**Product:** fusible busway plug, 600 A, three poles

**Who needs it and why**
- Factories with overhead bus duct add and move machines often. Their electricians need a fused switch that hangs on the duct and feeds one machine or panel.

**Must fit**
- Our duct: 236 mm high over its 3 mm flanges, no holes to be drilled; three flat bars 6.35 mm thick at 57 mm pitch, behind openings with a keyway; a bare earthing edge.
- Class R fuses (UL 248-12), 250 V, 600 A: 264 mm long, 66 mm across, blades 50.8 x 6.35 mm. Other classes must not go in.
- Two 500 kcmil cables per phase, 300 N in all; conduit entry punched on site.

**Targets**
- 240 V, 60 Hz, 600 A continuous; 200 kA with its fuses.
- At most 1,250 mm along the duct, 700 mm high and 500 mm out from the duct, handle swing included.
- 55 kg or less without fuses, for two fitters and a lift.
- Switching speed independent of the operator.
- Worked by hand or hook stick: under 250 N, within 100 degrees. The handle survives 250 N pushed or hung on it.
- Cover stays shut unless OFF, against 100 N at its free edge. No switching on while it is open. Padlock at OFF, cover open or shut.
- With the cover open, parts still live are covered.
- Goes on one way up only; earth connects first.

**Environment and standards**
- Indoors, 40 °C, IP20; UL 857 and UL 98.
- Spacings: 19 mm between phases in air, 32 mm over surfaces, 12.7 mm to earthed metal.

**Business**
- 400 a year.
- Works cost under $1,500 without fuses; tooling under $80,000 in all.
- We are a mid-sized switchgear maker with machining, sheet metal, welding, presses and finishing. Regular suppliers cover castings, forgings, extrusions, mouldings, rubber, springs, printed parts, plating and insulation.

---

**What hangs on the duct, and what pushes it**

I start with the loads. I expect about 64.6 kg with fuses, or 634 N. Cables add 300 N and a hand hanging on the handle another 250 N, so the duct may carry 1,184 N. The current is 600 A in each phase, and √3 x 240 x 600 makes 250 kVA. The fuses alone give off 3 x 45 W.

**One long line from duct to cable**

Each pole needs a stab, a switch contact, a 264 mm fuse and a cable lug. I could set the fuses in a bank below the switch. The case would be shorter, but each phase would need an extra copper bar down to its fuse, and these bars would have to pass one another with 19 mm between them. So each pole runs in line: stab, switch, fuse, lug. Poles stand 150 mm apart in a case 1,070 x 500 x 260 mm.

Cables need room to turn. A separate 245 mm box on the end would take the overall length from 1,133 to 1,378 mm. I put a raised box on top of the load end instead, where the height limit leaves room, with a blanking plate for the fitter to punch.

The middle of the back is recessed 50 mm between two proud end pans. A folded channel carries the duct's face, and the stabs pass through its window.

**Holding on without drilling**

Four hooks reach behind the duct's flanges, each drawn in by an M8 nut. Run out 38 mm, a hook's step comes under a keeper and the hook swings 6 degrees. At 166 mm from its pivot the nose rises 17 mm, which clears its 13 mm toe. Drawn in, it cannot swing, and its tooth cuts the paint for a second earth bond.

The two upper hooks carry the weight. I allow 700 N on one for uneven sharing. With a 26.5 mm lever and a neck 15 x 8 mm, that is 116 MPa. The nut at 5 N·m pulls about 3,100 N, 14 mm off the neck's centre, and adds about 300 MPa. Structural steel at 355 MPa would yield, so the hooks are C45 hardened to 35 HRC, good for about 800 MPa.

Two guides straddle the duct first, then a tinned bronze spring wipes the earthing edge, then the stabs meet the bars. A key on the moulded stab base fits the duct's keyway one way up only.

**Throwing the blades faster than a hand**

If the handle drove the blades directly, a hand moving at 0.5 m/s on a 240 mm lever would move a 107 mm blade tip at 0.22 m/s. Instead the handle squeezes a spring through a toggle. Just past dead centre the toggle runs up to 50 degrees ahead of the hand and throws the blades their full 45 degrees. I estimate 2 m/s or more at break, still to be measured.

The spring should give about 730 N at OFF and 1,350 N at dead centre. The worst moment is near 45 degrees from dead centre: 1,030 N x 33 mm = 34 N·m, or 141 N at the handle. With friction I estimate 165 N. The handle turns 75 degrees, level, under the case. A longer one would be lighter to push, but this one already sweeps 432 mm out from the duct.

The handle is at the bottom and the toggle at the top, so a 13.94 mm shaft joins them. A square glass-epoxy tube round it carries the blades. Open, a blade stands 25 mm from its jaw fingers. Its nose leaves the jaw last, between steel arc plates, which keeps the arc off the faces that carry current.

If the contacts weld, a dog on the drive plate meets the blades' plate 8 degrees before OFF. The hand then breaks them free or the handle stops short. Away from OFF, a finger turning with the handle stands in a catch on the cover. A second finger, on the blades' plate, has a catch of its own. With the cover open, a sprung slide traps the flats of the lower hub.

**Copper and the space round it**

Line bars are 50 x 6.35 mm, 1.9 A/mm². Blades are 38 x 6.35 mm, 2.5 A/mm². The split fingers have 2 x 41 x 2.5 mm, 2.9 A/mm², with steel springs behind them.

Fuses could sit in spring clips and come out without tools. I bolt them under steel clamps, because the joint then keeps its pressure through years of heating. That costs mass and a spanner. A pin in each load post enters the notch of a class R blade; a plain blade rides 12 mm high and covers the clamp's bolt hole.

Pole bases are upturned trays: live screws hang under the deck and the earthed bolts sit 14.7 mm below it in wells. Under the load base the live screw heads come to 12.4 mm from the steel back, just short of 12.7, so a laminate liner goes between.

**Where the tooling money goes**

At 400 a year a drawn housing over a metre long would use up the tooling budget. The case is laser-cut and folded from 1.5 mm steel, spot welded and powder coated, which asks for one thickness, one bend radius, and laps wide enough to weld. Levers, hooks and copper bars are laser-cut too, so they need no tools.

I save tools for small pieces with large counts, and for shapes that flat stock cannot give. One contact finger serves as stab, jaw and hinge contact: 18 per plug, 7,200 a year, from one progressive die. Backing springs and arc plates reach the same number. The stab base, pole base and jaw cover are compression-moulded thermoset, with draft, and the bolt caps are injection moulded. That makes seven dies and moulds, besides two extrusion dies for the lugs and the forming tools for the clips and the earth spring. Flat insulation is routed from glass-polyester laminate, since laser char would track.

Fuses, fasteners, rivets and spring pins are bought.

**Building it from the back forwards**

The case is welded and coated, then takes hooks, earth spring and earth lug. Fingers and chutes are riveted to their posts, and poles are bolted in from the front. Stabs, line bars, load base, rear straps and barriers follow. The switch unit is built on the bench, with a jig holding its spring, and slides in through notches in the top and bottom walls. Jaw covers, shield, fuses, channel, cable box and cover come last, then the electrical and interlock tests.

**Check against the brief**

- Size, cover shut: met; 1,133 mm long, 616 mm high, 432 mm out with the handle at mid-swing.
- Mass: missed. It is 60.1 kg without fuses against 55. Bolted fuses, jaw covers and solid hooks add to it. The cover, channel and cable box must change from 1.5 mm steel to 2 mm aluminium, with the steel catches and nuts riveted on, which takes the three from 10.9 to 5.0 kg. That leaves 0.8 kg for the interlock with the duct and a stay for the cover; their weight, the stiffness and the least thickness UL allows for an aluminium cover have to be worked out.
- Duct, fuse and cable fit: met by dimension; lug bores are 21.5 mm for a 20.7 mm conductor. Conduit entry: missed. Six such cables, 24 mm over their insulation, need a conduit of 93 mm bore at 40% fill, and the box opening is 92 x 82 mm. The opening and its blanking plate must grow. Other fuse classes: met; with a plain blade on the pin, the front clamp bolt cannot go in.
- One way up, earth first: met by the key and the earth spring.
- Spacings: met. The tightest between phases is 20 mm, between bolt ends on the line bars; over the stab brace it is 50 mm. The 12.4 mm place relies on the liner.
- Handle travel: met, 75 degrees. Force and blade speed: to be tested.
- 250 N on the handle: met. Hung on the end, it bends the 5 mm arm to about 260 MPa of 355, and the shaft at the lower hub to about 230 of 340. Pushed, it twists the shaft to about 162 MPa at the pin hole, of 196 in shear.
- Cover against 100 N: met once the handle is 10 degrees from OFF, and the blades open at about 12; the finger sees up to 206 MPa of 355. With welded contacts and a full 250 N push, the shaft winds up 5.5 of the dog's 8 degrees, which leaves this finger outside its catch. The second finger then holds the cover: it is through its catch once the blades are 7 degrees from OFF, and they touch the jaws only from about 27, which leaves 20 for twist in their tube. The pull puts 143 N on it, 65 mm from its root; on a section 8 x 6 mm that is 145 MPa of 355.
- Padlocking: met at OFF, by a tab on the case beside the handle's lug. But with welded contacts a full push brings their 10 mm holes within about 2 mm of line, so a thin shackle could go in with the blades closed. The holes must be turned upright, across the handle's swing, which puts them about 5 mm out of line there and refuses a 5 mm shackle.
- No switching on with the cover open: to be tested. Of a 250 N push, about 30 N·m is left for the slide once the spring has taken its share. At a 12 mm lever that puts 2.5 kN on 3 mm steel.
- Live parts covered: to be tested with a finger probe, as the line shield stops short beside the spring mechanism. Jaw covers and shield close off the rest; the stabs stay live behind them.
- 600 A heating: to be tested; I estimate 250 W lost and air inside 20 K above the room. At 60 °C the fuses carry less than their rating, so whether they hold 600 A has to be worked out from their maker's derating curve. The 200 kA rating, IP20 and UL tests are also to come, as is the endurance of the stop posts, the buffer and the second finger.
- Works cost and tooling: not costed; both need pricing before release, against $1,500 and $80,000. Shared fingers and laser-cut steel serve both.

Two more limits remain. Nothing links the switch to the duct, so the fitter must switch off before hanging or removing the plug. An interlock must hold the handle at OFF until the plug is home on the duct, and lock the hooks until the blades themselves are open, since with welded contacts a hard push brings the handle almost to OFF; its linkage has to be worked out. The cover has no latch or stay. Its hinge is upright, so its weight does not swing it, but a knock can send it onto a fitter's hands unless it is folded back past straight, against the duct. A stay must be added to hold it open.

**What the model still lacks**

The model that follows has none of these yet: the interlock, the stay, the larger conduit opening, the turned padlock holes and the aluminium. The first four hold up its release; so does the mass, unless the buyer will take 60 kg and the weight of the interlock and the stay besides.

design.py (build123d, millimetres) builds the pieces and their assembly, and ends with product, the parts list, where each made piece names the folder of its shop programs. Its other words: bodies: what moves as one, the first standing still; joins: how the copies of a body hold; joints: a tree, each at 0 in the pose drawn; after: joints that move first; holds_by: the pair that keeps a setting, or hand, or load; stops: copies that meet at the end of a range; loops: pins that close a linkage; followers: pushed along until they touch; springs: their two ends; order: each copy with the way it comes from, and how far; show: about six seconds of the product at work; stands: false if it is held, hung or bolted down; mounted: what a wall, door or bench holds; comes_out: pulls right out; along: threaded on before the wire is fixed; pushed: stays until it is moved on; seat: steadied by a rider; carries: the load of its use; yearly: how many are made in a year; spec: the ratings, loads, sizes and flows of such a product; turn: leaves its place by turning; tools: tool points with their payload; harnesses: wires and cables with their ends, holds and runs, cut to length. Part 1 of 2:

FILE: design.py
"""Fusible busway plug, three poles, 600 A, 240 V, with a quick-make, quick-break switch. It stands at OFF."""
from math import acos, asin, atan2, degrees, hypot, radians, tan

from build123d import *


# Case: x from the load end, y from the duct side, z from the centre line
LENGTH, DEPTH, HALF = 1070, 260, 250
T, BEND = 1.5, 3  # sheet, bent at a radius of T; the outside radius
RECESS_X, RECESS_Y = (250, 850), 50
LIP, LAP, CORNER = 18, 25, 1.5
PLATE_T, BRACKET_T, WASHER_T = 2, 3, 1.6
M4_HOLE, CLEAR, NUT_HOLE = 4.5, 6.8, {6: 8, 8: 10.5}  # for M4 and M6 screws and DIN 929 weld nuts
STRAP_X, STRAP_W, STRAP_Z, STRAP_SCREW_X = (114, 896), 25, 218, (146, 866)
CHANNEL_OVER, CHANNEL_HALF, CHANNEL_Y = 18, 98, -24
CHANNEL_SCREW_OUT, CHANNEL_SCREW_Z = 11, 44
WINDOW_X, WINDOW = 976, (131, 152)
STAB_PLATE_X, STAB_PLATE_HALF = (878, 1066), 112
GUIDE_W, GUIDE_Z, GUIDE_REACH, GUIDE_HOLE_Y = 75, 119, 122, -112
BOX_X, BOX_Y, BOX_H, BOX_FOOT = (0, 245), (50, 220), 62, 19
BOX_SCREWS = [(x, y) for x in (28, 212) for y in (BOX_Y[0] - 11, BOX_Y[1] + 11)]
BLANK_AT, BLANK = (119, 153), (128, 118)
BLANK_SCREWS = [(BLANK_AT[0] + i * 53, BLANK_AT[1] + j * 48) for i in (-1, 1) for j in (-1, 1)]
CLIP_T, CLIP_SCREWS = 0.6, [(334, 101), (334, 191)]
PLUG_WELDS, PLUG_WELD_Z = (26, 99, 226, 879, 969, 1048), -11
SHIELD_X, SHIELD_Y, SHIELD_T, SHIELD_STEP = (800, 1060), 158, 2, 846
STAY_X, STAY_Z, STAY_HOLES = 973, (231, -217), [(-33, 15), (33, 15), (0, 33)]
EARTH_AT = (26, 225)
PIVOT, COVER_GAP, COVER_LIP = (-14, 248), WASHER_T, 22
CASE_STUD, COVER_STUD, RING_T, TIE_AWAY, MOUNT_H = (215, 150), (45, -150), 1.2, 40, 4.5  # the cover's earth lead

# Hooks, for a duct that lies on the channel and is 236 high over its 3 mm flanges: y as they lie drawn in for transit, z from the duct's edge
HOOK_OUT, HOOK_W, HOOK_T, HOOK_Z, HOOK_TIP, TOE = 14, 15, 8, 118, -16, 13
HOOK_LAND, HOOK_STEP, HOOK_END, HOOK_TRAVEL, STUD_Z, STUD_IN = 82, 7, 120, 38, -6, 12
KEEPER_Y, KEEPER_Z, EAR, STUD_HOLE = 55, HOOK_T + 0.2, 30, 9.5
BOND_W, BOND_T, BOND_RISE, BOND_Z, BOND_SCREW_X = 50, 0.8, 4.5, 106, (-14, 14)  # the earth spring under the upper guide

# Stabs, for the 6.35 mm bars of the maker's own duct
STAB_X, STAB_PITCH, STAB_W, STAB_FLOOR, SHROUD_L = 971, 57, 48, 6, 88
STAB_OPENING, STAB_EARS = (60, 136), [(-37, -STAB_PITCH / 2), (37, STAB_PITCH / 2)]
FINGER_W, FINGER_T, FINGER_PAD, LEAF_T, RIVETS = 44, 2.5, 61, 1, [(11, -11), (11, 11)]
SLIT, SLIT_ROOT, RIVET_HOLE = 3, 18, 5.1

# Poles: x and y from the switch shaft
AXIS_X, AXIS_Y, POLE_PITCH = 744, 146, 150
BASE_BOLTS = [(-110, 0), (-39, 0), (69, -35), (69, 35)]
LOAD_SCREWS = [(x, z) for x in (313, 366) for z in (-225, 225)]
LOAD_SCREWS += [(x, z) for x in (313, 415) for z in (-62, 62)]  # between the poles
BAR, BAR_R = 6.35, 8  # 1/4 in copper
BASE_L, BASE_W, BASE_H, BASE_WALL = 340, 96, 26, 6
DECK = RECESS_Y + T + BASE_H - AXIS_Y
ROOT, POST_TOP, FOOT_W, FOOT_HOLE, FOOT_HOLE_Z = -53, -3, 39, 6.6, 27
JAW_X, JAW_FEET, LAP_X, LAP_Y, STEP_X = 85, (100, 150), 146, -28, 181
TAIL_X, TAIL_R, BLADE_R, BLADE_W, BLADE_FLOAT = -42, 55, 107, 38, 1.2
HEEL, NOSE, BEVEL, BEVEL_ANGLE = 60, 24, 0.8, 25  # where the blade's edge turns down to its nose, and by what angle
FUSE_L, FUSE_D, FUSE_BODY, FUSE_BLADE = 264, 66, 150, 50.8  # UL 248-12 class R, 250 V, 600 A
FUSE_X, FUSE_Y, FUSE_GAP, FUSE_PAD, CLAMP_W, CLAMP_T, CLAMP_PITCH = -241, 8, 156, 50, 30, 8, 60
FUSE_CLAMPS = [FUSE_X + s * (FUSE_GAP + FUSE_PAD) / 2 for s in (1, -1)]
CLAMP_BOLT_Y, FUSE_TOP = [FUSE_Y + s * CLAMP_PITCH / 2 for s in (-1, 1)], FUSE_Y + CLAMP_PITCH / 2 + 10
REJECTOR, REJECTOR_D = (FUSE_CLAMPS[1], FUSE_Y - FUSE_BLADE / 2 + 8), 8  # class R
FUSE_FEET, LOAD_FEET, LUG_AT = (-140, -80), (-405, -345), (-402, -35)
LUG_TANG, LUG_HOLE, LUG_H, LUG_BORE, LUG_BORE_Y, LUG_PITCH, LUG_SCREW_X = 10, 10.5, 46, 21.5, -7.5, 36, -42  # lug M10 for 2 x 500 kcmil
LUG_SECTION = [(x, s * z) for s in (1, -1) for x, z in [(20, LUG_TANG / 2), (-24, LUG_TANG / 2), (-24, 34), (-60, 34)][::s]]
EARTH_TANG, EARTH_HOLE, EARTH_W, EARTH_H, EARTH_BORE, EARTH_BORE_Z, EARTH_SCREW_X = 5, 6.4, 20, 30, 11.5, 11.5, -21  # lug M6
EARTH_SECTION = [(9, 0), (9, EARTH_TANG), (-11, EARTH_TANG), (-11, EARTH_H), (-31, EARTH_H), (-31, 0)]
LOAD_X, LOAD_T, LINER_X, LINER_T, BARRIER_T, BARRIER_X = (300, 430), 8, (295, 570), 1, 2, (396, 900)
PANEL_HALF, PANEL_R = 237, 5
CHUTE_T, BLOCK_T, BLOCK_W, BLOCK_X, TUBE_D, TUBE_WALL = 2, 12, 18, 120, 10, 2.4
ARC_PLATES = [Rot(0, 0, 20) * Pos(110, 9 * n) for n in range(6)]
CHUTE_RIVETS = [(BLOCK_X, -42), (BLOCK_X, -14), (112, 79)]
CHUTE_HALF = BAR / 2 + BLOCK_T
HOOD_X, HOOD_Z, HOOD_H, HOOD_WALL, HOOD_END, HOOD_SCREWS = (51, 141), (-28, 45), 172, 3, 166, [(44, -30), (44, 16)]  # jaw covers

# Mechanism: x and y from the switch shaft, angles as at OFF
FRAME_SCREWS = [(x, y) for x in (-170, 60) for y in (-45, 45)]
COVER_SCREW = (86, PIVOT[1] - AXIS_Y)
NOTCH, DISC, POINTER_L, POINTER_OFF, HUB_SCREW_R = 68, 66, 125, 35, 13
MECH_T, LEVER_T, PLAY, SHAFT, HUB_D, HUB_L, HUB_FLATS, PIN_Z = 5, 6, 0.6, 14, 38, 19, 28, 237.5
HUB_FLANGE, HUB_FLANGE_T, HUB_HOLE, SPRING_PIN, SHAFT_D = 48, 2, 6.2, 5, SHAFT - 0.06
THROW, TOGGLE, TOGGLE_ON, BLADE_SWING, TRIP = 75, 66, 59, 45, 4  # handle; toggle from dead centre to OFF and to ON; blades; friction angle
LOST = TOGGLE + TOGGLE_ON - THROW
DOG_R, DOG_W, DOG_ANGLE = 62, 24, -66
CRANK, PIN_D, PIN_GRIP, COLLAR, POST_D, WAIST, BREAK = 40, 10, 0.05, 14, 18, 10, 0.5
SPRING_POST, BLADE_STOP, HANDLE_STOP, BUFFER_D, BUFFER_L = -186, 72, -52, 26, 20
ROD_W, ROD_HEAD, SEAT_T, SPRING_D, SPRING_WIRE = 20, 39, 3, 33, 5
CROSSBAR, CROSSBAR_WALL, SQUARE, SLEEVE = 25, 5.3, 25.2, 32
HANDLE_L, HANDLE_W, HANDLE_OFF, HANDLE_DROP = 240, 56, 125, 8
PADLOCK_X, PADLOCK_Y, PADLOCK_Z, PADLOCK_END = (100, 130), -43, 37, 48  # along, across and down from the handle's seat
LATCH_R, SLIDE_T, SLIDE_TRAVEL, SLIDE_GUIDES, SLIDE_TAIL, SHOULDER = 91, 3, 14, (60, -45), -73, 4
SLIDE_SPRING_D, SLIDE_WIRE, SLIDE_SPRING_L = 7.4, 0.7, AXIS_Y + SLIDE_TAIL - RECESS_Y - T
FRAME_Z = HALF - T - MECH_T
HUB_Z = HALF + 1
HUB_FLAT_Z, SHAFT_ENDS = FRAME_Z - HUB_Z, (-HUB_Z - MECH_T, HUB_Z + MECH_T + 1)
DRIVE_Z = HUB_Z - HUB_L - LEVER_T
ROD_GAP = MECH_T + 0.5
ROD_Z = DRIVE_Z - PLAY - MECH_T - ROD_GAP / 2
ROTOR_Z = 2 * ROD_Z - DRIVE_Z - LEVER_T
POST_L, GROOVE_Z, PIN_L = HALF - T - ROTOR_Z + 1, ROD_Z + T - HALF, DRIVE_Z + LEVER_T - ROTOR_Z
CROSSBAR_L = ROTOR_Z + LEVER_T + DRIVE_Z - PLAY
SLEEVE_Z = BAR / 2 + BLADE_FLOAT
LONG_SLEEVE, SHORT_SLEEVE = POLE_PITCH - 2 * SLEEVE_Z, ROTOR_Z - POLE_PITCH - SLEEVE_Z
CRANK_AT = Vector(-CRANK, 0).rotate(Axis.Z, TOGGLE)
ROD_WAY = Vector(SPRING_POST, 0) - CRANK_AT
SPRING_L = ROD_WAY.length - ROD_HEAD - 2 * SEAT_T - POST_D / 2
MID = HUB_Z + PADLOCK_END  # the centre line above the floor
LOW = (Align.CENTER, Align.CENTER, Align.MIN)
HIGH = (Align.CENTER, Align.CENTER, Align.MAX)


# ---- Features that several pieces share

def folded(plane, points, lo, hi, t=T, r=None):
    """Bent sheet from lo to hi along the plane's normal. The points follow one face; the metal lies to their left."""
    near = [Vector(p) for p in points]
    left = [Vector(a.Y - b.Y, b.X - a.X).normalized() for a, b in zip(near, near[1:])]
    far = [p + (m + n) * t / (1 + m.dot(n)) for p, m, n in zip(near, left[:1] + left, left + left[-1:])]
    with BuildPart() as strip:
        with BuildSketch(plane.offset(lo)) as section:
            Polygon(*near, *far[::-1], align=None)
            for a, b, m, n in zip(near[1:], far[1:], left, left[1:]):
                inside, outside = (b, a) if m.cross(n).Z > 0 else (a, b)
                fillet(section.vertices().sort_by_distance(inside)[0], r or t)
                fillet(section.vertices().sort_by_distance(outside)[0], (r or t) + t)
        extrude(amount=hi - lo, dir=plane.z_dir)
    return strip.part


def span(x0, x1, y0, y1, mode=Mode.ADD):
    """A rectangle between its edges."""
    with Locations(((x0 + x1) / 2, (y0 + y1) / 2)):
        Rectangle(abs(x1 - x0), abs(y1 - y0), mode=mode)


def circles(d, points, mode=Mode.SUBTRACT):
    with Locations(*points):
        Circle(d / 2, mode=mode)


def holes(d, points, plane=Plane.XY, reach=600):
    """Holes square to the plane, as far as reach to both sides of it."""
    with Locations(plane), Locations(*points):
        Cylinder(d / 2, 2 * reach, mode=Mode.SUBTRACT)


def sector(r, start, end, corner=5):
    with BuildSketch() as fan:
        with BuildLine():
            rim = CenterArc((0, 0), r, start, end - start)
            Polyline(rim @ 1, (0, 0), rim @ 0)
        make_face()
        fillet(fan.vertices().sort_by_distance((0, 0, 0))[1:], corner)
    return fan.sketch


def arc_slot(r, start, end, width, mode=Mode.SUBTRACT):
    SlotArc(Edge.make_circle(r, start_angle=start, end_angle=end), width, mode=mode)


def tube(outside, bore, length):
    with BuildPart() as ring:
        Cylinder(outside / 2, length, align=LOW)
        Hole(bore / 2)
    return ring.part


# ---- Case

def pan(points):
    return folded(Plane.XY, points, BEND - HALF, HALF - BEND)


def make_load_pan():
    with BuildPart() as piece:
        add(pan([(0, DEPTH), (0, 0), (RECESS_X[0], 0), (RECESS_X[0], RECESS_Y + T)]))
        holes(9, [(STRAP_SCREW_X[0], z) for z in (-STRAP_Z, STRAP_Z)], Plane.XZ)
        holes(6.6, [EARTH_AT], Plane.XZ)
        holes(6, [CASE_STUD], Plane.YZ, 5)
    return piece.part


def stab_opening():
    with Locations(Plane.XZ), Locations((STAB_X, 0)):
        Box(*STAB_OPENING, 10, mode=Mode.SUBTRACT)
    holes(4.5, [(STAB_X + x, z) for x, z in STAB_EARS], Plane.XZ)
    holes(6.6, [(STAB_X + x, BOND_Z) for x in BOND_SCREW_X], Plane.XZ)


def make_line_pan():
    with BuildPart() as piece:
        add(pan([(RECESS_X[1], RECESS_Y + T), (RECESS_X[1], 0), (LENGTH, 0), (LENGTH, DEPTH)]))
        holes(9, [(STRAP_SCREW_X[1], z) for z in (-STRAP_Z, STRAP_Z)], Plane.XZ)
        with BuildSketch(Plane.XZ):
            with Locations(*[(STAY_X + x, z - s * d + 2) for z, s in zip(STAY_Z, (1, -1)) for x, d in STAY_HOLES]):
                SlotCenterToCenter(5, CLEAR, rotation=90)
        extrude(amount=-T, mode=Mode.SUBTRACT)
        holes(5, [(LAP - 6, z) for z in (165, 225)], Plane.YZ.offset(RECESS_X[1]), 5)
        stab_opening()
    return piece.part


def make_back():
    left, right = RECESS_X
    with BuildPart() as piece:
        add(folded(Plane.YZ, [(RECESS_Y + LIP, HALF - T), (RECESS_Y, HALF - T), (RECESS_Y, T - HALF), (RECESS_Y + LIP, T - HALF)], left + BEND, right - BEND))
        add(folded(Plane.XY, [(right, LAP), (right, RECESS_Y + T), (left, RECESS_Y + T), (left, LAP)], LIP + 2 - HALF, HALF - LIP - 2))
        holes(9, [(AXIS_X + x, k * POLE_PITCH + z) for k in (-1, 0, 1) for x, z in BASE_BOLTS], Plane.XZ)
        holes(M4_HOLE, LOAD_SCREWS, Plane.XZ)
    return piece.part


def wall():
    """Top or bottom wall: its outer face is z = 0, and its lips lap over the pans."""
    left, right = RECESS_X
    edge, front, lip_end = RECESS_Y - T, DEPTH - BEND, PIVOT[1] - 16
    with BuildPart() as piece:
        with BuildSketch():
            span(T, LENGTH - T, edge, front)
            span(T, left - T, T, edge)
            span(right + T, LENGTH - T, T, edge)
            span(PIVOT[0], T, 2 * PIVOT[1] - front, front)  # ear for the cover
            circles(2 * (front - PIVOT[1]), [PIVOT], Mode.ADD)
            circles(7, [(T, lip_end + 3.5)])  # bend reliefs
            circles(4, [(left - T, edge - 2), (right + T, edge - 2)])
            circles(NOTCH, [(AXIS_X, AXIS_Y)])  # the shaft goes in from the front
            span(AXIS_X - NOTCH / 2, AXIS_X + NOTCH / 2, AXIS_Y, DEPTH, Mode.SUBTRACT)
            circles(9, [(AXIS_X + x, AXIS_Y + y) for x, y in FRAME_SCREWS])
            circles(6.2, [PIVOT])
            circles(5.3, [(AXIS_X + COVER_SCREW[0], PIVOT[1])])
        extrude(amount=-T)
        for lo, hi in ((T, left - T), (right + T, LENGTH - T)):
            add(folded(Plane.YZ, [(5, 0), (-T, 0), (-T, -LIP)], lo + CORNER, hi - CORNER))
        for x, hi in ((-T, lip_end), (right - T, edge - 4)):
            add(folded(Plane.ZX, [(-LIP, x), (0, x), (0, x + 5)], T + CORNER, hi))
        for x, hi in ((LENGTH + T, lip_end), (left + T, edge - 4)):
            add(folded(Plane.ZX, [(0, x - 5), (0, x), (-LIP, x)], T + CORNER, hi))
        for lo, hi in ((4, AXIS_X - 210), (AXIS_X + 110, LENGTH - 4)):
            add(folded(Plane.YZ, [(DEPTH, -12), (DEPTH, 0), (front - 2, 0)], lo, hi))
        holes(6, [(x, PLUG_WELD_Z) for x in PLUG_WELDS], Plane.XZ, 2)
    return piece.part


def make_top_wall():
    with BuildPart() as piece:
        add(wall())
        with BuildSketch():  # cable way
            with Locations((sum(BOX_X) / 2, sum(BOX_Y) / 2)):
                RectangleRounded(205, 135, 12)
        extrude(amount=-T, mode=Mode.SUBTRACT)
        holes(NUT_HOLE[6], BOX_SCREWS + CLIP_SCREWS)
        holes(12, [(978, 158)])
    return piece.part


def make_bottom_wall():
    return mirror(wall(), Plane.XY)


def make_stab_plate():
    with BuildPart() as piece:
        with BuildSketch(Plane.XZ):
            span(*STAB_PLATE_X, -STAB_PLATE_HALF, STAB_PLATE_HALF)
        extrude(amount=PLATE_T)
        stab_opening()
    return piece.part


def make_guide():
    top = GUIDE_Z + PLATE_T
    with BuildPart() as piece:
        add(folded(Plane.YZ, [(-PLATE_T, top - 26), (-PLATE_T, top), (-GUIDE_REACH, top)], -GUIDE_W / 2, GUIDE_W / 2, PLATE_T))
        fillet(piece.edges().filter_by(Axis.Z).group_by(Axis.Y)[0], 6)
        holes(16, [(-12.5, -20), (12.5, -20)])
        holes(6, [(0, GUIDE_HOLE_Y)])
        holes(6.6, [(x, BOND_Z) for x in BOND_SCREW_X], Plane.XZ)
    return piece.part


def make_earth_spring():
    """Its bow wipes the duct's bare earthing edge long before the stabs meet the bars. Its tongue lies in the guide's hole, as a lead-in."""
    root, half = -2 * PLATE_T, BOND_W / 2
    with BuildPart() as piece:
        add(folded(Plane.YZ, [(root, BOND_Z - 7), (root, GUIDE_Z), (-12, GUIDE_Z), (-62, GUIDE_Z - BOND_RISE), (GUIDE_HOLE_Y + 2, GUIDE_Z - 0.2),
                              (GUIDE_HOLE_Y - 1, GUIDE_Z + PLATE_T)], -half, half, BOND_T, 2.5))
        with BuildSketch():
            Polygon(*[(s * x, y) for s in (1, -1) for x, y in [(half + 1, 0), (half + 1, -80), (1.5, GUIDE_HOLE_Y + 6), (1.5, -GUIDE_REACH)][::-s]], align=None)
        extrude(amount=2 * GUIDE_Z, dir=(0, 0, 1), mode=Mode.INTERSECT)
        holes(6.6, [(x, BOND_Z) for x in BOND_SCREW_X], Plane.XZ)
    return piece.part


def make_end_bracket():
    """Its flange carries the channel."""
    rear = CHANNEL_Y + T
    with BuildPart() as piece:
        add(folded(Plane.XY, [(-CHANNEL_OVER, rear), (0, rear), (0, 26)], 8 - CHANNEL_HALF, CHANNEL_HALF - 8, BRACKET_T))
        holes(NUT_HOLE[6], [(-CHANNEL_SCREW_OUT, z) for z in (-CHANNEL_SCREW_Z, CHANNEL_SCREW_Z)], Plane.XZ)
    return piece.part


def make_left_bracket():
    """The plug's weight bears on the hook through the keeper above and the shelf below; the stud only pulls, on the front ear."""
    t, shelf, top = BRACKET_T, -TOE - 0.2 - BRACKET_T, KEEPER_Z + 20
    with BuildPart() as piece:
        with BuildSketch(Plane.YZ):
            span(KEEPER_Y + 2 * t, HOOK_END - t, shelf + 2 * t + 2, top)
        extrude(amount=-t)
        add(folded(Plane.ZX, [(-1, 0), (shelf, 0), (shelf, -HOOK_OUT - HOOK_W / 2)], 6, HOOK_END - 16, t))
        add(folded(Plane.XY, [(-EAR, KEEPER_Y), (0, KEEPER_Y), (0, KEEPER_Y + 10)], KEEPER_Z, top, t))
        with BuildSketch(Plane.XZ.offset(-KEEPER_Y)):
            span(-EAR, -HOOK_OUT - HOOK_W / 2 - 0.5, 2, top)
        extrude(amount=-t)
        add(folded(Plane.XY, [(0, HOOK_END - 12), (0, HOOK_END + t), (-EAR, HOOK_END + t)], STUD_Z - 11, STUD_Z + 14, t))
        holes(STUD_HOLE, [(-HOOK_OUT, STUD_Z)], Plane.XZ.offset(-HOOK_END), 2 * t)
    return piece.part


def make_right_bracket():
    return mirror(make_left_bracket(), Plane.YZ)


def make_duct_hook():
    """Run right out, its step comes under the keeper and it swings over the duct's flange. Drawn in, it is locked down and its tooth cuts the paint."""
    inside, low = HOOK_TIP + HOOK_T, HOOK_T - HOOK_STEP
    with BuildPart() as piece:
        with BuildSketch(Plane.YZ) as outline:
            Polygon((HOOK_TIP, HOOK_T), (HOOK_TIP, -TOE), (inside - 1, -TOE), (inside + 2, 3 - TOE), (inside, 5 - TOE), (inside, 0), (22, 0),
                    (HOOK_LAND + HOOK_STEP, -TOE), (HOOK_END, -TOE), (HOOK_END, low), (HOOK_LAND + HOOK_STEP, low), (HOOK_LAND, HOOK_T), align=None)
            for corner, r in (((HOOK_TIP, HOOK_T), HOOK_T + 2), ((HOOK_TIP, -TOE), 3), ((inside, 0), 2)):
                fillet(outline.vertices().sort_by_distance(corner)[0], r)
        extrude(amount=HOOK_W / 2, both=True)
        for d, deep in ((8, STUD_IN + 2), (6.8, STUD_IN + 4)):
            holes(d, [(0, STUD_Z)], Plane.XZ.offset(-HOOK_END), deep)
    return piece.part


def make_channel():
    """The back rail: the hooks draw it against the duct, and the stabs plug in through its window."""
    edge = -2 * PLATE_T - 0.5
    with BuildPart() as piece:
        add(folded(Plane.YZ, [(edge, CHANNEL_HALF), (CHANNEL_Y, CHANNEL_HALF), (CHANNEL_Y, -CHANNEL_HALF), (edge, -CHANNEL_HALF)], -CHANNEL_OVER, LENGTH + CHANNEL_OVER))
        with Locations(Plane.XZ), Locations((WINDOW_X, 0)):
            Box(*WINDOW, 100, mode=Mode.SUBTRACT)
        holes(CLEAR, [(x, z) for x in (-CHANNEL_SCREW_OUT, LENGTH + CHANNEL_SCREW_OUT) for z in (-CHANNEL_SCREW_Z, CHANNEL_SCREW_Z)], Plane.XZ)
    return piece.part


def make_strap():
    with BuildPart() as piece:
        with BuildSketch(Plane.XZ) as outline:
            span(*STRAP_X, -STRAP_W / 2, STRAP_W / 2)
            fillet(outline.vertices(), 1)
            circles(9, [(x, 0) for x in STRAP_SCREW_X])
        extrude(amount=BRACKET_T)
    return piece.part


def make_cable_box():
    (x0, x1), (y0, y1) = BOX_X, BOX_Y
    with BuildPart() as piece:
        add(folded(Plane.YZ, [(y1 + BOX_FOOT, T), (y1, T), (y1, BOX_H), (y0, BOX_H), (y0, T), (y0 - BOX_FOOT, T)], x0 + BEND, x1 - BEND))
        add(folded(Plane.ZX, [(0, x0), (BOX_H, x0), (BOX_H, x1), (0, x1)], y0 + BEND + 0.5, y1 - BEND - 0.5))
        with Locations((*BLANK_AT, BOX_H)):
            Box(BLANK[0] - 36, BLANK[1] - 36, 10, mode=Mode.SUBTRACT)
        holes(NUT_HOLE[6], BLANK_SCREWS)
        holes(CLEAR, BOX_SCREWS)
    return piece.part


def make_blanking_plate():
    with BuildPart() as piece:
        with BuildSketch():
            with Locations(BLANK_AT):
                RectangleRounded(*BLANK, 5)
            circles(CLEAR, BLANK_SCREWS)
        extrude(amount=T)
    return piece.part


def make_handle_clip():
    with BuildPart() as piece:
        add(folded(Plane.XZ, [(-8, 0), (11, 0), (24, 3.5), (28, 10), (35, 10), (41, -2.9), (52, 12)], -6.5, 6.5, CLIP_T, 2.5))
        holes(CLEAR, [(0, 0)])
    return piece.part


def make_cover():
    """It hinges on two ears. On the bench it folds right back along the end wall; on the duct it opens 194 degrees and lies against the housing."""
    face, right, top = DEPTH + T, LENGTH + COVER_GAP + T, HALF + COVER_GAP + T
    edge = face - COVER_LIP
    with BuildPart() as piece:
        add(folded(Plane.YZ, [(edge, -top), (face, -top), (face, top), (edge, top)], -T, right - BEND))
        add(folded(Plane.XY, [(right, edge), (right, face), (right - 10, face)], 4 - HALF, HALF - 4))
        with BuildSketch(Plane.XY.offset(top - T), Plane.XY.offset(-top)):
            span(PIVOT[0], -T, edge, face - BEND)
            circles(COVER_LIP - BEND, [(PIVOT[0], (edge + face - BEND) / 2)], Mode.ADD)
        extrude(amount=T)
        holes(6, [COVER_STUD], Plane.XZ)
        holes(8.3, [PIVOT])
        holes(8.6, [(AXIS_X + COVER_SCREW[0], PIVOT[1])])
    return piece.part


def make_catch():
    with BuildPart() as piece:
        add(folded(Plane.XY, [(28, DEPTH - AXIS_Y), (0, DEPTH - AXIS_Y), (0, LATCH_R - 16)], -9.5, 14, BRACKET_T))
        with Locations((0, LATCH_R - 0.5, 0)):
            Box(10, 13, LEVER_T + 5, mode=Mode.SUBTRACT)
    return piece.part


def padlock_eye(lug):
    fillet(lug.edges().filter_by(Axis.Y).group_by(Axis.Z)[-1], 8)
    holes(10, [(sum(PADLOCK_X) / 2, PADLOCK_Z)], Plane.XZ)


def make_padlock_tab():
    """Welded under the case beside the handle's lug, so that the padlock stays on while the cover is open."""
    seat, face = HALF - HUB_Z, PADLOCK_Y - 1
    with BuildPart() as piece:
        add(folded(Plane.YZ, [(face - 28, seat), (face, seat), (face, PADLOCK_END)], *PADLOCK_X, BRACKET_T))
        padlock_eye(piece)
    return piece.part


# ---- Current path

def contact_leaf(points, t, r):
    """A riveted leaf, slit into two fingers that each find their own seat."""
    with BuildPart() as leaf:
        add(folded(Plane.XZ, points, -FINGER_W / 2, FINGER_W / 2, t, r))
        with Locations((SLIT_ROOT, 0, 0)):
            Box(100, SLIT, 30, align=(Align.MIN, Align.CENTER, Align.CENTER), mode=Mode.SUBTRACT)
        holes(RIVET_HOLE, RIVETS)
    return leaf.part


def make_contact_finger():
    return contact_leaf([(0, 0), (19, 0), (37, 2), (FINGER_PAD - 6, 0), (FINGER_PAD + 5, 0), (76, 4)], FINGER_T, 4)


def make_backing_spring():
    return contact_leaf([(0, 0), (18, 0), (38, 3.4), (FINGER_PAD, 0)], LEAF_T, 8)


def rivets_at(x, y, angle):
    return [tuple(Vector(x, y) + Vector(r).rotate(Axis.Z, angle))[:2] for r in RIVETS]


def make_stab_bar():
    with BuildPart() as piece:
        with BuildSketch() as outline:
            span(-STAB_W / 2, STAB_W / 2, -PLATE_T - STAB_FLOOR - 36, AXIS_Y + POST_TOP)
            fillet(outline.vertices(), 3)
            circles(RIVET_HOLE, rivets_at(0, -PLATE_T - STAB_FLOOR, -90))
            circles(11, [(0, AXIS_Y + LAP_Y)])
        extrude(amount=BAR / 2, both=True)
    return piece.part


def make_stab_base():
    draft = 0.75
    stabs = [(0, k * STAB_PITCH) for k in (-1, 0, 1)]
    with BuildPart() as piece:
        with BuildSketch():
            RectangleRounded(68, 2 * STAB_PITCH + 42, 3)
        extrude(amount=STAB_FLOOR, taper=2)
        with BuildSketch():
            with Locations(*STAB_EARS):
                RectangleRounded(12, 22, 3)
        extrude(amount=14, taper=2)
        with BuildSketch(Plane.XY.offset(STAB_FLOOR)):  # shrouds
            with Locations(*stabs):
                RectangleRounded(60, 31, 2.5)
        extrude(amount=SHROUD_L - STAB_FLOOR, taper=draft)
        with BuildSketch(Plane.XY.offset(STAB_FLOOR)):  # key: the plug enters the duct one way up only
            with Locations((15, -18)):
                RectangleRounded(6, 13, 2)
        extrude(amount=56, taper=draft)
        with BuildSketch(Plane.XY.offset(STAB_FLOOR)):
            with Locations(*stabs):
                Rectangle(49, 22)
        extrude(amount=SHROUD_L - STAB_FLOOR, taper=-draft, mode=Mode.SUBTRACT)
        with BuildSketch(Plane.YZ):  # the duct's bar passes through both sides
            with Locations(*[(y, SHROUD_L - 22) for _, y in stabs]):
                Trapezoid(13, 44, 88, rotation=180)
        extrude(amount=32, both=True, mode=Mode.SUBTRACT)
        with BuildSketch():  # collars through the case
            with Locations(*stabs):
                RectangleRounded(58, 17, 3)
        extrude(amount=-25, taper=1)
        with BuildSketch():
            with Locations(*stabs):
                Rectangle(STAB_W + 0.5, BAR + 0.5)
        slots = piece.pending_faces.copy()
        extrude(amount=-25, taper=-1, mode=Mode.SUBTRACT)
        extrude(slots, amount=STAB_FLOOR, taper=-1, mode=Mode.SUBTRACT)
        with Locations(*STAB_EARS):
            Cone(1.8, 1.7, 11, align=LOW, mode=Mode.SUBTRACT)
    return piece.part


def make_stab_brace():
    """It ties the three stab bars together against the forces of a fault."""
    with BuildPart() as piece:
        with BuildSketch(Plane.XZ):
            RectangleRounded(STAB_W + 32, 2 * STAB_PITCH + 42, PANEL_R)
            with GridLocations(0, STAB_PITCH, 1, 3):
                SlotCenterToCenter(STAB_W, BAR + 0.25, mode=Mode.SUBTRACT)
        extrude(amount=LOAD_T)
    return piece.part


LINE_X, LINE_W, LINE_BOLTS = (LAP_X - 16, STAB_X - AXIS_X + STAB_W / 2), POST_TOP - ROOT, [(LAP_X, 0), (STAB_X - AXIS_X, 0)]


def make_offset_bar():
    low, high, x = STAB_PITCH + BAR / 2, POLE_PITCH + BAR / 2, STEP_X - BAR / 2
    with BuildPart() as piece:
        add(folded(Plane.XZ, [(LINE_X[0], high), (x, high), (x, low), (LINE_X[1], low)], -LINE_W / 2, LINE_W / 2, BAR, BAR_R))
        holes(11, LINE_BOLTS)
    return piece.part


def make_middle_bar():
    with BuildPart() as piece:
        with BuildSketch(Plane.XY.offset(-BAR / 2)):
            span(*LINE_X, -LINE_W / 2, LINE_W / 2)
            circles(11, LINE_BOLTS)
        extrude(amount=-BAR)
    return piece.part


def post(x0, x1, top, feet):
    """A copper angle that stands on a base, with two tapped holes in its foot."""
    with BuildPart() as angle:
        add(folded(Plane.YZ, [(DECK, FOOT_W), (DECK, -BAR / 2), (top, -BAR / 2)], x0, x1, BAR, BAR_R))
        holes(6, [(x, FOOT_HOLE_Z) for x in feet], Plane.XZ)
    return angle.part


def make_jaw_post():
    with BuildPart() as piece:
        add(post(JAW_X - FINGER_W / 2, LAP_X + 20, POST_TOP, JAW_FEET))
        with BuildSketch():  # room for the blade's nose
            span(0, BLOCK_X - BLOCK_W / 2, ROOT + 22, 10)
            fillet(vertices(), 4)
        extrude(amount=BAR, both=True, mode=Mode.SUBTRACT)
        holes(RIVET_HOLE, rivets_at(JAW_X, ROOT, 90) + CHUTE_RIVETS[:2])
        holes(11, [(LAP_X, LAP_Y)])
    return piece.part


def fuse_pad(clamp, side, shoulder):
    """The pad that a fuse blade is bolted to; on one side of it the post is cut down to the shoulder."""
    edge = clamp + side * FUSE_PAD / 2
    with Locations((edge + side * 50, shoulder + 50)):
        Box(100, 100, BAR, mode=Mode.SUBTRACT)
    holes(9, [(clamp, y) for y in CLAMP_BOLT_Y])


def make_fuse_post():
    with BuildPart() as piece:
        add(post(FUSE_X + FUSE_GAP / 2, -TAIL_R - 4, FUSE_TOP, FUSE_FEET))
        fuse_pad(FUSE_CLAMPS[0], 1, 25)
        holes(RIVET_HOLE, rivets_at(TAIL_X - FINGER_PAD, 0, 0))
    return piece.part


def make_load_post():
    """Its pin stands in the notch of a class R blade. A plain blade rides 12 mm high on it and covers the clamp's front bolt hole."""
    with BuildPart() as piece:
        add(post(LUG_AT[0] - 20, FUSE_X - FUSE_GAP / 2, FUSE_TOP, LOAD_FEET))
        fuse_pad(FUSE_CLAMPS[1], -1, -16)
        holes(REJECTOR_D, [REJECTOR])
        holes(11, [LUG_AT])
    return piece.part


def make_fuse_clamp():
    with BuildPart() as piece:
        with BuildSketch():
            RectangleRounded(CLAMP_W, CLAMP_PITCH + 22, 8)
            circles(8, [(0, y - FUSE_Y) for y in CLAMP_BOLT_Y])
        extrude(amount=-CLAMP_T)
    return piece.part


NOSE_EDGE = [Vector(HEEL, 0), Vector(HEEL, 0) + Vector(56, 0).rotate(Axis.Z, -NOSE)]


def blade_blank():
    heel, tip = NOSE_EDGE
    with BuildPart() as blank:
        with BuildSketch():
            Polygon((0, 0), heel, tip, (tip.X, BLADE_W), (0, BLADE_W), align=None)
            Circle(BLADE_R, mode=Mode.INTERSECT)
            Circle(BLADE_W)
            add(sector(TAIL_R, 145 - BLADE_SWING, 215))
            Rectangle(SQUARE, SQUARE, mode=Mode.SUBTRACT)
        extrude(amount=BAR / 2, both=True)
    return blank.part


def make_blade():
    """As at ON. Its nose meets the jaw first and leaves it last, between the arc plates, and then lies below the pads that carry the current.
    Its tail never leaves the fingers of the fuse post, which centre it on the crossbar; tail and tip slide in contact grease."""
    heel, tip = NOSE_EDGE
    land = BAR / 2 - BEVEL
    with BuildPart() as piece:
        add(blade_blank())
        with BuildSketch(Plane(heel, Vector(0, 0, 1).cross(tip - heel), tip - heel)):
            for s in (1, -1):
                Polygon(*[(0, s * land), (4, s * (land + 4 * tan(radians(BEVEL_ANGLE)))), (0, s * BAR)][::s], align=None)
        extrude(amount=(tip - heel).length, mode=Mode.SUBTRACT)
    return piece.part


def make_load_lug():
    barrels = (-LUG_PITCH / 2, LUG_PITCH / 2)
    with BuildPart() as piece:
        with BuildSketch(Plane.XZ):
            Polygon(*LUG_SECTION, align=None)
        extrude(amount=LUG_H / 2, both=True)
        holes(LUG_HOLE, [(0, 0)])
        holes(LUG_BORE, [(LUG_BORE_Y, z) for z in barrels], Plane.YZ)
        holes(16, [(LUG_SCREW_X, z) for z in barrels], Plane.XZ.offset(-LUG_H / 2), LUG_H / 2 - LUG_BORE_Y)
    return piece.part


def make_earth_lug():
    with BuildPart() as piece:
        with BuildSketch(Plane.XZ):
            Polygon(*EARTH_SECTION, align=None)
        extrude(amount=EARTH_W / 2, both=True)
        holes(EARTH_HOLE, [(0, 0)])
        holes(EARTH_BORE, [(0, EARTH_BORE_Z)], Plane.YZ)
        holes(10, [(EARTH_SCREW_X, 0)], Plane.XY.offset(EARTH_H), EARTH_H - EARTH_BORE_Z)
    return piece.part


# ---- Insulation

BASE_FEET = [(x, -FOOT_HOLE_Z) for x in JAW_FEET + FUSE_FEET]


def make_pole_base():
    """An upturned tray: live screws hang under its deck, earthed bolts lie captive in deep wells."""
    with BuildPart() as piece:
        with BuildSketch():
            RectangleRounded(BASE_L, BASE_W, 10)
        extrude(amount=BASE_H, taper=1.5)
        with BuildSketch():
            RectangleRounded(BASE_L - 10, BASE_W - 10, 5)
        extrude(amount=BASE_H - BASE_WALL, taper=1.5, mode=Mode.SUBTRACT)
        with Locations(*BASE_BOLTS):
            Cone(11.5, 12, BASE_H - BASE_WALL, align=LOW)
        with Locations(*[(x, y, BASE_H - BASE_WALL) for x, y in HOOD_SCREWS]):
            Cone(5, 5.3, 7, align=HIGH)
        with BuildSketch(Plane.XY.offset(BASE_H)):
            with Locations(*BASE_BOLTS):
                RegularPolygon(7, 6, major_radius=False)
        extrude(amount=BASE_WALL - BASE_H, taper=1, mode=Mode.SUBTRACT)
        for d, points, deep in ((8.6, BASE_BOLTS, BASE_H), (FOOT_HOLE, BASE_FEET, BASE_WALL), (3.4, HOOD_SCREWS, 11)):
            with BuildSketch(Plane.XY.offset(BASE_H - deep)):
                circles(d, points, Mode.ADD)
            extrude(amount=deep, taper=-0.75, mode=Mode.SUBTRACT)
    return piece.part


def hood(inset, past=0):
    """The jaw cover's outside, or the room within it: tall over the chute, low over the bolted lap."""
    with BuildPart() as room:
        for end, height in ((HOOD_X[1] - inset, HOOD_H), (HOOD_END + past, SHIELD_Y - AXIS_Y - DECK)):
            with BuildSketch():
                span(HOOD_X[0] + inset, end, inset - HOOD_Z[1], -HOOD_Z[0] - inset)
                fillet(vertices(), 7 - inset)
            extrude(amount=height - inset, taper=1)
    return room.part


def hood_core():
    """The room, open toward the line bars, and the slot for the blade."""
    with BuildPart() as core:
        with BuildSketch(Plane.YZ.offset(HOOD_X[0] - 1)):
            Trapezoid(11, HOOD_H - 2 * HOOD_WALL, 89.5, align=(Align.CENTER, Align.MIN))
        extrude(amount=10)
        add(hood(0), mode=Mode.INTERSECT)
        add(hood(HOOD_WALL, 10))
    return core.part


def make_jaw_cover():
    """It shuts in all of a pole that stays live at OFF and roofs the chute. Gas leaves by three slots toward the line end, in front of the shield."""
    step = SHIELD_Y - AXIS_Y - DECK
    with BuildPart() as piece:
        add(hood(0))
        with BuildSketch():
            with Locations(*[(x + 2, y) for x, y in HOOD_SCREWS]):
                RectangleRounded(18, 16, 3)
        extrude(amount=HOOD_WALL, taper=2)
        add(hood_core(), mode=Mode.SUBTRACT)
        with BuildSketch(Plane.YZ.offset(HOOD_X[1] - 7)):
            with Locations(*[(y, HOOD_H) for y in (-15, 0, 15)]):
                Trapezoid(9, HOOD_H - step, 89.25, rotation=180, align=(Align.CENTER, Align.MIN))
        extrude(amount=7, mode=Mode.SUBTRACT)
        holes(M4_HOLE, HOOD_SCREWS)
    return piece.part


def make_cap():
    with BuildPart() as piece:
        with BuildSketch(Plane.XZ):
            Polygon((18, 0), (16.5, 20), (0, 20), (0, 18.2), (4, 18.2), (4, 8), (6, 8), (6.1, 18.2), (14.8, 18.2), (16.2, 0), align=None)
            fillet(vertices().group_by(Axis.Y)[-1].sort_by(Axis.X)[-1], 1.5)
            fillet(vertices().filter_by(lambda v: v.Y > 18 and 5 < v.X < 14.9), 0.5)
        revolve(axis=Axis.Z)
        with BuildSketch():
            with PolarLocations(18, 10):
                RectangleRounded(3, 2.4, 1)
        extrude(amount=14, taper=1.5)
    return piece.part


def make_arc_plate():
    with BuildPart() as piece:
        with BuildSketch() as outline:
            span(-18, 16, -CHUTE_HALF, CHUTE_HALF)
            Rectangle(16, 2 * (CHUTE_HALF + CHUTE_T))
            Polygon((-18, -9), (4, -5), (4, 5), (-18, 9), align=None, mode=Mode.SUBTRACT)
            fillet(outline.vertices().filter_by(lambda v: abs(v.Y) < 6), 3)
        extrude(amount=CHUTE_T / 2, both=True)
    return piece.part


def make_chute_cheek():
    with BuildPart() as piece:
        with BuildSketch() as outline:
            Polygon((66, ROOT), (129, ROOT), (129, 0), (134, 30), (124, 86), (100, 98), (66, 98), align=None)
            fillet(outline.vertices(), 4)
            with Locations(*ARC_PLATES):
                SlotCenterToCenter(15.4, CHUTE_T + 0.2, mode=Mode.SUBTRACT)
            circles(RIVET_HOLE, CHUTE_RIVETS)
        extrude(amount=CHUTE_T)
    return piece.part


def make_chute_block():
    with BuildPart() as piece:
        with BuildSketch():
            span(BLOCK_X - BLOCK_W / 2, BLOCK_X + BLOCK_W / 2, ROOT, POST_TOP)
            circles(RIVET_HOLE, CHUTE_RIVETS[:2])
        extrude(amount=BLOCK_T)
    return piece.part


def make_chute_spacer():
    return tube(TUBE_D, TUBE_D - 2 * TUBE_WALL, 2 * CHUTE_HALF)


def square_tube(outside, inside, length):
    with BuildPart() as piece:
        with BuildSketch():
            Rectangle(outside, outside)
            Rectangle(inside, inside, mode=Mode.SUBTRACT)
        extrude(amount=length)
    return piece.part


def make_crossbar():
    return square_tube(CROSSBAR, CROSSBAR - 2 * CROSSBAR_WALL, CROSSBAR_L)


def make_long_sleeve():
    return square_tube(SLEEVE, SQUARE, LONG_SLEEVE)


def make_short_sleeve():
    return square_tube(SLEEVE, SQUARE, SHORT_SLEEVE)


LOAD_FOOT_HOLES = [(AXIS_X + x, k * POLE_PITCH + FOOT_HOLE_Z) for k in (-1, 0, 1) for x in LOAD_FEET]
BARRIER_Z, BARRIER_SLOT = (-POLE_PITCH / 2, POLE_PITCH / 2), BARRIER_T + 0.3


def barrier_slots():
    with Locations(*[(sum(BARRIER_X) / 2, z) for z in BARRIER_Z]):
        SlotCenterToCenter(BARRIER_X[1] - BARRIER_X[0], BARRIER_SLOT, mode=Mode.SUBTRACT)


def make_load_base():
    with BuildPart() as piece:
        with BuildSketch(Plane.XZ) as outline:
            span(*LOAD_X, -PANEL_HALF, PANEL_HALF)
            fillet(outline.vertices(), PANEL_R)
            barrier_slots()
            circles(FOOT_HOLE, LOAD_FOOT_HOLES)
            circles(M4_HOLE, LOAD_SCREWS)
        extrude(amount=LOAD_T)
    return piece.part


def make_liner():
    with BuildPart() as piece:
        with BuildSketch(Plane.XZ) as outline:
            span(*LINER_X, -PANEL_HALF, PANEL_HALF)
            fillet(outline.vertices(), PANEL_R)
            circles(M4_HOLE, LOAD_SCREWS)
        extrude(amount=-LINER_T)
    return piece.part


def make_barrier():
    floor, front, deck, (x0, x1) = RECESS_Y + T + LINER_T, DEPTH - 6, AXIS_Y + DECK, BARRIER_X
    with BuildPart() as piece:
        with BuildSketch():
            span(x0, x1, floor, front)
            span(LOAD_X[0] - 14, x0, deck, front)
            span(LOAD_X[0] - 14, LOAD_X[0] - 0.2, deck - LOAD_T, front)  # hooks over the load base
            span(x1, x1 + 12, floor, SHIELD_Y)
            circles(4, [(LOAD_X[0] - 0.2, deck), (x0, deck), (x1, SHIELD_Y)])  # corner reliefs
            with Locations((AXIS_X, AXIS_Y + 60)):
                SlotCenterToCenter(120, 52, rotation=90, mode=Mode.SUBTRACT)
        extrude(amount=BARRIER_T / 2, both=True)
    return piece.part


SHIELD_SCREWS = [(STAY_X + x, z - s * d) for z, s in zip(STAY_Z, (1, -1)) for x, d in STAY_HOLES[:2]]


def make_line_shield():
    """It lies on the low ends of the jaw covers, and its tongues shut the lanes between them."""
    with BuildPart() as piece:
        with BuildSketch(Plane.XZ) as outline:
            span(SHIELD_STEP, SHIELD_X[1], -PANEL_HALF, PANEL_HALF)
            span(*SHIELD_X, STAY_Z[1], POLE_PITCH)
            for z in (-POLE_PITCH, 0, POLE_PITCH):
                span(AXIS_X, AXIS_X + HOOD_X[1], z + HOOD_Z[0], z + HOOD_Z[1], Mode.SUBTRACT)
            fillet(outline.vertices(), PANEL_R)
            barrier_slots()
            circles(CLEAR, SHIELD_SCREWS)
        extrude(amount=-SHIELD_T)
    return piece.part


def make_shield_stay():
    with BuildPart() as piece:
        add(folded(Plane.YZ, [(SHIELD_Y, -26), (SHIELD_Y, 0), (T, 0), (T, -44)], -44, 44, PLATE_T))
        holes(NUT_HOLE[6], [(x, -d) for x, d in STAY_HOLES], Plane.XZ)
    return piece.part


# ---- Mechanism

HUB_SCREWS = [(-HUB_SCREW_R, 0), (HUB_SCREW_R, 0)]
HANDLE_SCREWS = [(y, x) for x, y in HUB_SCREWS]
FRAME_TAPS = {5: [COVER_SCREW], 4: [(0, y) for y in SLIDE_GUIDES]}


def make_frame_plate():
    front = DEPTH - BEND - AXIS_Y
    with BuildPart() as piece:
        with BuildSketch() as outline:
            Polygon((-204, -58), (100, -58), (100, front), (-40, front), (-80, 58), (-204, 58), align=None)
            fillet(outline.vertices(), 4)
            with Locations((-112, 0)):
                RectangleRounded(80, 56, 10, mode=Mode.SUBTRACT)
            circles(NUT_HOLE[8], FRAME_SCREWS)
            circles(HUB_D + 0.4, [(0, 0)])
            circles(POST_D + 0.2, [(x, 0) for x in (SPRING_POST, BLADE_STOP, HANDLE_STOP)])
            for d, points in FRAME_TAPS.items():
                circles(d, points)
        extrude(amount=MECH_T)
    return piece.part


def make_post():
    with BuildPart() as piece:
        Cylinder(POST_D / 2, POST_L, align=HIGH)
        chamfer(piece.edges().filter_by(GeomType.CIRCLE), BREAK)
        with Locations((0, 0, GROOVE_Z - ROD_GAP / 2)):
            add(tube(POST_D, WAIST, ROD_GAP), mode=Mode.SUBTRACT)
    return piece.part


def make_stop_post():
    with BuildPart() as piece:
        Cylinder(POST_D / 2, POST_L, align=HIGH)
    return piece.part


def make_stop_buffer():
    return tube(BUFFER_D, POST_D, BUFFER_L)


def make_shaft():
    with BuildPart() as piece:
        with Locations((0, 0, SHAFT_ENDS[0])):
            Cylinder(SHAFT_D / 2, SHAFT_ENDS[1] - SHAFT_ENDS[0], align=LOW)
        holes(SPRING_PIN, [(0, PIN_Z)], Plane.XZ)
        holes(SPRING_PIN, [(0, -PIN_Z)], Plane.YZ)
    return piece.part


def make_hub():
    with BuildPart() as piece:
        Cylinder(HUB_D / 2, HUB_L, align=HIGH)
        Cylinder(HUB_FLANGE / 2, HUB_FLANGE_T, align=HIGH)
        with Locations(*[(0, s * (HUB_FLATS / 2 + 5), HUB_FLAT_Z) for s in (-1, 1)]):
            Box(HUB_D, 10, HUB_L, align=HIGH, mode=Mode.SUBTRACT)
        holes(SHAFT, [(0, 0)])
        holes(HUB_HOLE, HUB_SCREWS)
        holes(SPRING_PIN, [(0, PIN_Z - HUB_Z)], Plane.XZ)
    return piece.part


def cranked_arm(outline, length, t, start, rise, slope, angle):
    """A lever whose arm steps up by rise, clear of the screw heads on the wall."""
    top = start + rise / tan(radians(slope))
    with BuildPart() as arm:
        add(folded(Plane.XZ, [(-DISC, 0), (start, 0), (top, rise), (length + DISC, rise)], -DISC, DISC, t, 1.6 * t))
        extrude(outline, 20, mode=Mode.INTERSECT)
        holes(SHAFT + 0.3, [(0, 0)])
        holes(6.3, [Vector(p).rotate(Axis.Z, angle) for p in HUB_SCREWS])
    return arm.part


def make_pointer():
    with BuildSketch() as outline:
        Circle(DISC / 2)
        Polygon((0, -13), (POINTER_L - 22, -13), (POINTER_L, 0), (POINTER_L - 22, 13), (0, 13), align=None)
    return cranked_arm(outline.sketch, POINTER_L, PLATE_T, 40, 5, 20, -POINTER_OFF)


def make_handle():
    half = HANDLE_W / 2
    with BuildSketch() as outline:
        Circle(DISC / 2)
        Polygon((0, -half), (PADLOCK_X[1], -half), (HANDLE_L, -14), (HANDLE_L, 14), (PADLOCK_X[1], half), (0, half), align=None)
        circles(44, [(HANDLE_L, 0)], Mode.ADD)
        circles(24, [(HANDLE_L, 0)])  # for the hook stick
    with BuildPart() as piece:
        add(cranked_arm(outline.sketch, HANDLE_L, MECH_T, 45, HANDLE_DROP, 15, HANDLE_OFF - 90))
        add(folded(Plane.YZ, [(PADLOCK_Y, PADLOCK_END), (PADLOCK_Y, HANDLE_DROP), (0, HANDLE_DROP)], *PADLOCK_X, MECH_T, 1.6 * MECH_T))
        padlock_eye(piece)
    return piece.part


def make_drive_plate():
    """Its slot pushes the toggle just past centre and then lets it run 50 degrees ahead of the hand, through the whole make or break.
    If the contacts are welded, its dog meets the rotor plate 8 degrees before OFF: the hand breaks them free, or the cover stays locked."""
    with BuildPart() as piece:
        with BuildSketch():
            Circle(23)
            add(sector(CRANK + 13, TOGGLE - LOST - 20, TOGGLE + 20))
            arc_slot(CRANK, TOGGLE - LOST + 0.2, TOGGLE - 0.2, PIN_D + 0.6)
            circles(SHAFT + 0.3, [(0, 0)])
            circles(6, HUB_SCREWS)
        extrude(amount=LEVER_T)
        add(folded(Plane.XZ.rotated((0, 0, DOG_ANGLE)), [(DOG_R + LEVER_T, ROTOR_Z - DRIVE_Z), (DOG_R + LEVER_T, LEVER_T), (19, LEVER_T)], -DOG_W / 2, DOG_W / 2, LEVER_T, 8))
    return piece.part


def make_toggle_plate():
    with BuildPart() as piece:
        with BuildSketch():
            SlotCenterToCenter(2 * CRANK, 30)
            circles(SHAFT + 0.25, [(0, 0)])
            circles(PIN_D, [(-CRANK, 0), (CRANK, 0)])
        extrude(amount=MECH_T / 2, both=True)
    return piece.part


def make_toggle_pin():
    with BuildPart() as piece:
        Cylinder((PIN_D + PIN_GRIP) / 2, PIN_L)
        chamfer(piece.edges().filter_by(GeomType.CIRCLE), BREAK)
        Cylinder(COLLAR / 2, ROD_GAP)
    return piece.part


def make_rotor_plate():
    """The toggle runs up through its inner slot and strikes 21 degrees past centre to open, 14 to close; the outer slot ends on the buffer.
    Its finger stands in the cover's upper catch until the blades are open, wherever the handle is."""
    free = TOGGLE + TOGGLE_ON - BLADE_SWING
    with BuildPart() as piece:
        with BuildSketch():
            Circle(26)
            add(sector(CRANK + 13, TOGGLE - free - 20, TOGGLE + 20))
            add(sector(BLADE_STOP + 20, -18, BLADE_SWING + 18))
            add(sector(CRANK + 13, BLADE_SWING + 65, BLADE_SWING + 103))  # the finger's arm, clear of the toggle's other pin
            add(sector(LATCH_R + 4, BLADE_SWING + 95, BLADE_SWING + 107, 3))
            arc_slot(LATCH_R, 95, BLADE_SWING + 101, 8, Mode.ADD)
            arc_slot(CRANK, TOGGLE - free - 0.2, TOGGLE + 0.2, PIN_D + 0.6)
            arc_slot(BLADE_STOP, 0.4, BLADE_SWING - 0.4, BUFFER_D + 1)
            Rectangle(SQUARE, SQUARE, rotation=BLADE_SWING, mode=Mode.SUBTRACT)
        extrude(amount=LEVER_T)
    return piece.part


def make_spring_rod():
    end = ROD_WAY.length + 14
    with BuildPart() as piece:
        with BuildSketch():
            Circle(14)
            span(0, ROD_HEAD, -14, 14)
            span(0, end, -ROD_W / 2, ROD_W / 2)
            circles(COLLAR + 0.25, [(0, 0)])
            with Locations((end, 0)):
                SlotCenterToCenter(2 * (end + SPRING_POST + CRANK + 2), WAIST + 0.3, mode=Mode.SUBTRACT)
        extrude(amount=MECH_T / 2, both=True)
    return piece.part


def make_toggle_spring():
    return tube(SPRING_D, SPRING_D - 2 * SPRING_WIRE, SPRING_L)

def make_interlock_plate():
    """Its slot stops the handle; away from OFF its finger stands in the cover's catch."""
    with BuildPart() as piece:
        with BuildSketch():
            Circle(23)
            add(sector(17 - HANDLE_STOP, 160, 180 + THROW + 20))
            add(sector(LATCH_R + 4, 171, 189, 3))
            arc_slot(LATCH_R, 95, 179, 8, Mode.ADD)
            arc_slot(-HANDLE_STOP, 180.5, 179.5 + THROW, POST_D + 1)
            circles(SHAFT + 0.3, [(0, 0)])
            circles(6, HANDLE_SCREWS)
        extrude(amount=LEVER_T)
    return piece.part


def make_interlock_slide():
    """The shut cover holds it back; when that opens, its narrow slot traps the flats of the hub."""
    with BuildPart() as piece:
        with BuildSketch() as outline:
            span(-35, 35, -50, 34)
            span(-12, 12, SLIDE_TAIL, DEPTH - AXIS_Y)
            fillet(outline.vertices(), 2)
            span(-2, 2, SLIDE_TAIL - SLIDE_SPRING_L + 2, SLIDE_TAIL)
            circles(HUB_D + 4, [(0, 0)])
            span(-HUB_FLATS / 2 - 0.6, HUB_FLATS / 2 + 0.6, -HUB_D / 2 - SLIDE_TRAVEL - 1, 0, Mode.SUBTRACT)
            with Locations(*[(0, y - SLIDE_TRAVEL / 2 + 1) for y in SLIDE_GUIDES]):
                SlotCenterToCenter(SLIDE_TRAVEL + 2, 6.3, rotation=90, mode=Mode.SUBTRACT)
        extrude(amount=SLIDE_T)
    return piece.part


def make_slide_spring():
    return tube(SLIDE_SPRING_D, SLIDE_SPRING_D - 2 * SLIDE_WIRE, SLIDE_SPRING_L)


# ---- Bought parts

HEXAGONS = {4: (7, 2.8, 3.2), 6: (10, 4, 5.2), 8: (13, 5.3, 6.8), 10: (16, 6.4, 8.4)}  # across flats, head, nut
PAN_HEADS = {4: (8, 2.4), 4.2: (8, 2.4), 6: (12, 3.6), 8: (16, 4.8)}
SHOULDER_HEADS, WELD_NUT_H = {5: (11, 2.7), 6: (13, 3.1)}, {6: 5, 8: 6.5}  # DIN 923, DIN 929


def make_bolt(d, length):
    with BuildPart() as bolt:
        with BuildSketch():
            RegularPolygon(HEXAGONS[d][0] / 2, 6, major_radius=False)
        extrude(amount=HEXAGONS[d][1])
        Cylinder(d / 2, length, align=HIGH)
    return bolt.part


def make_nut(d):
    with BuildPart() as nut:
        with BuildSketch():
            RegularPolygon(HEXAGONS[d][0] / 2, 6, major_radius=False)
            circles(d, [(0, 0)])
        extrude(amount=HEXAGONS[d][2])
    return nut.part
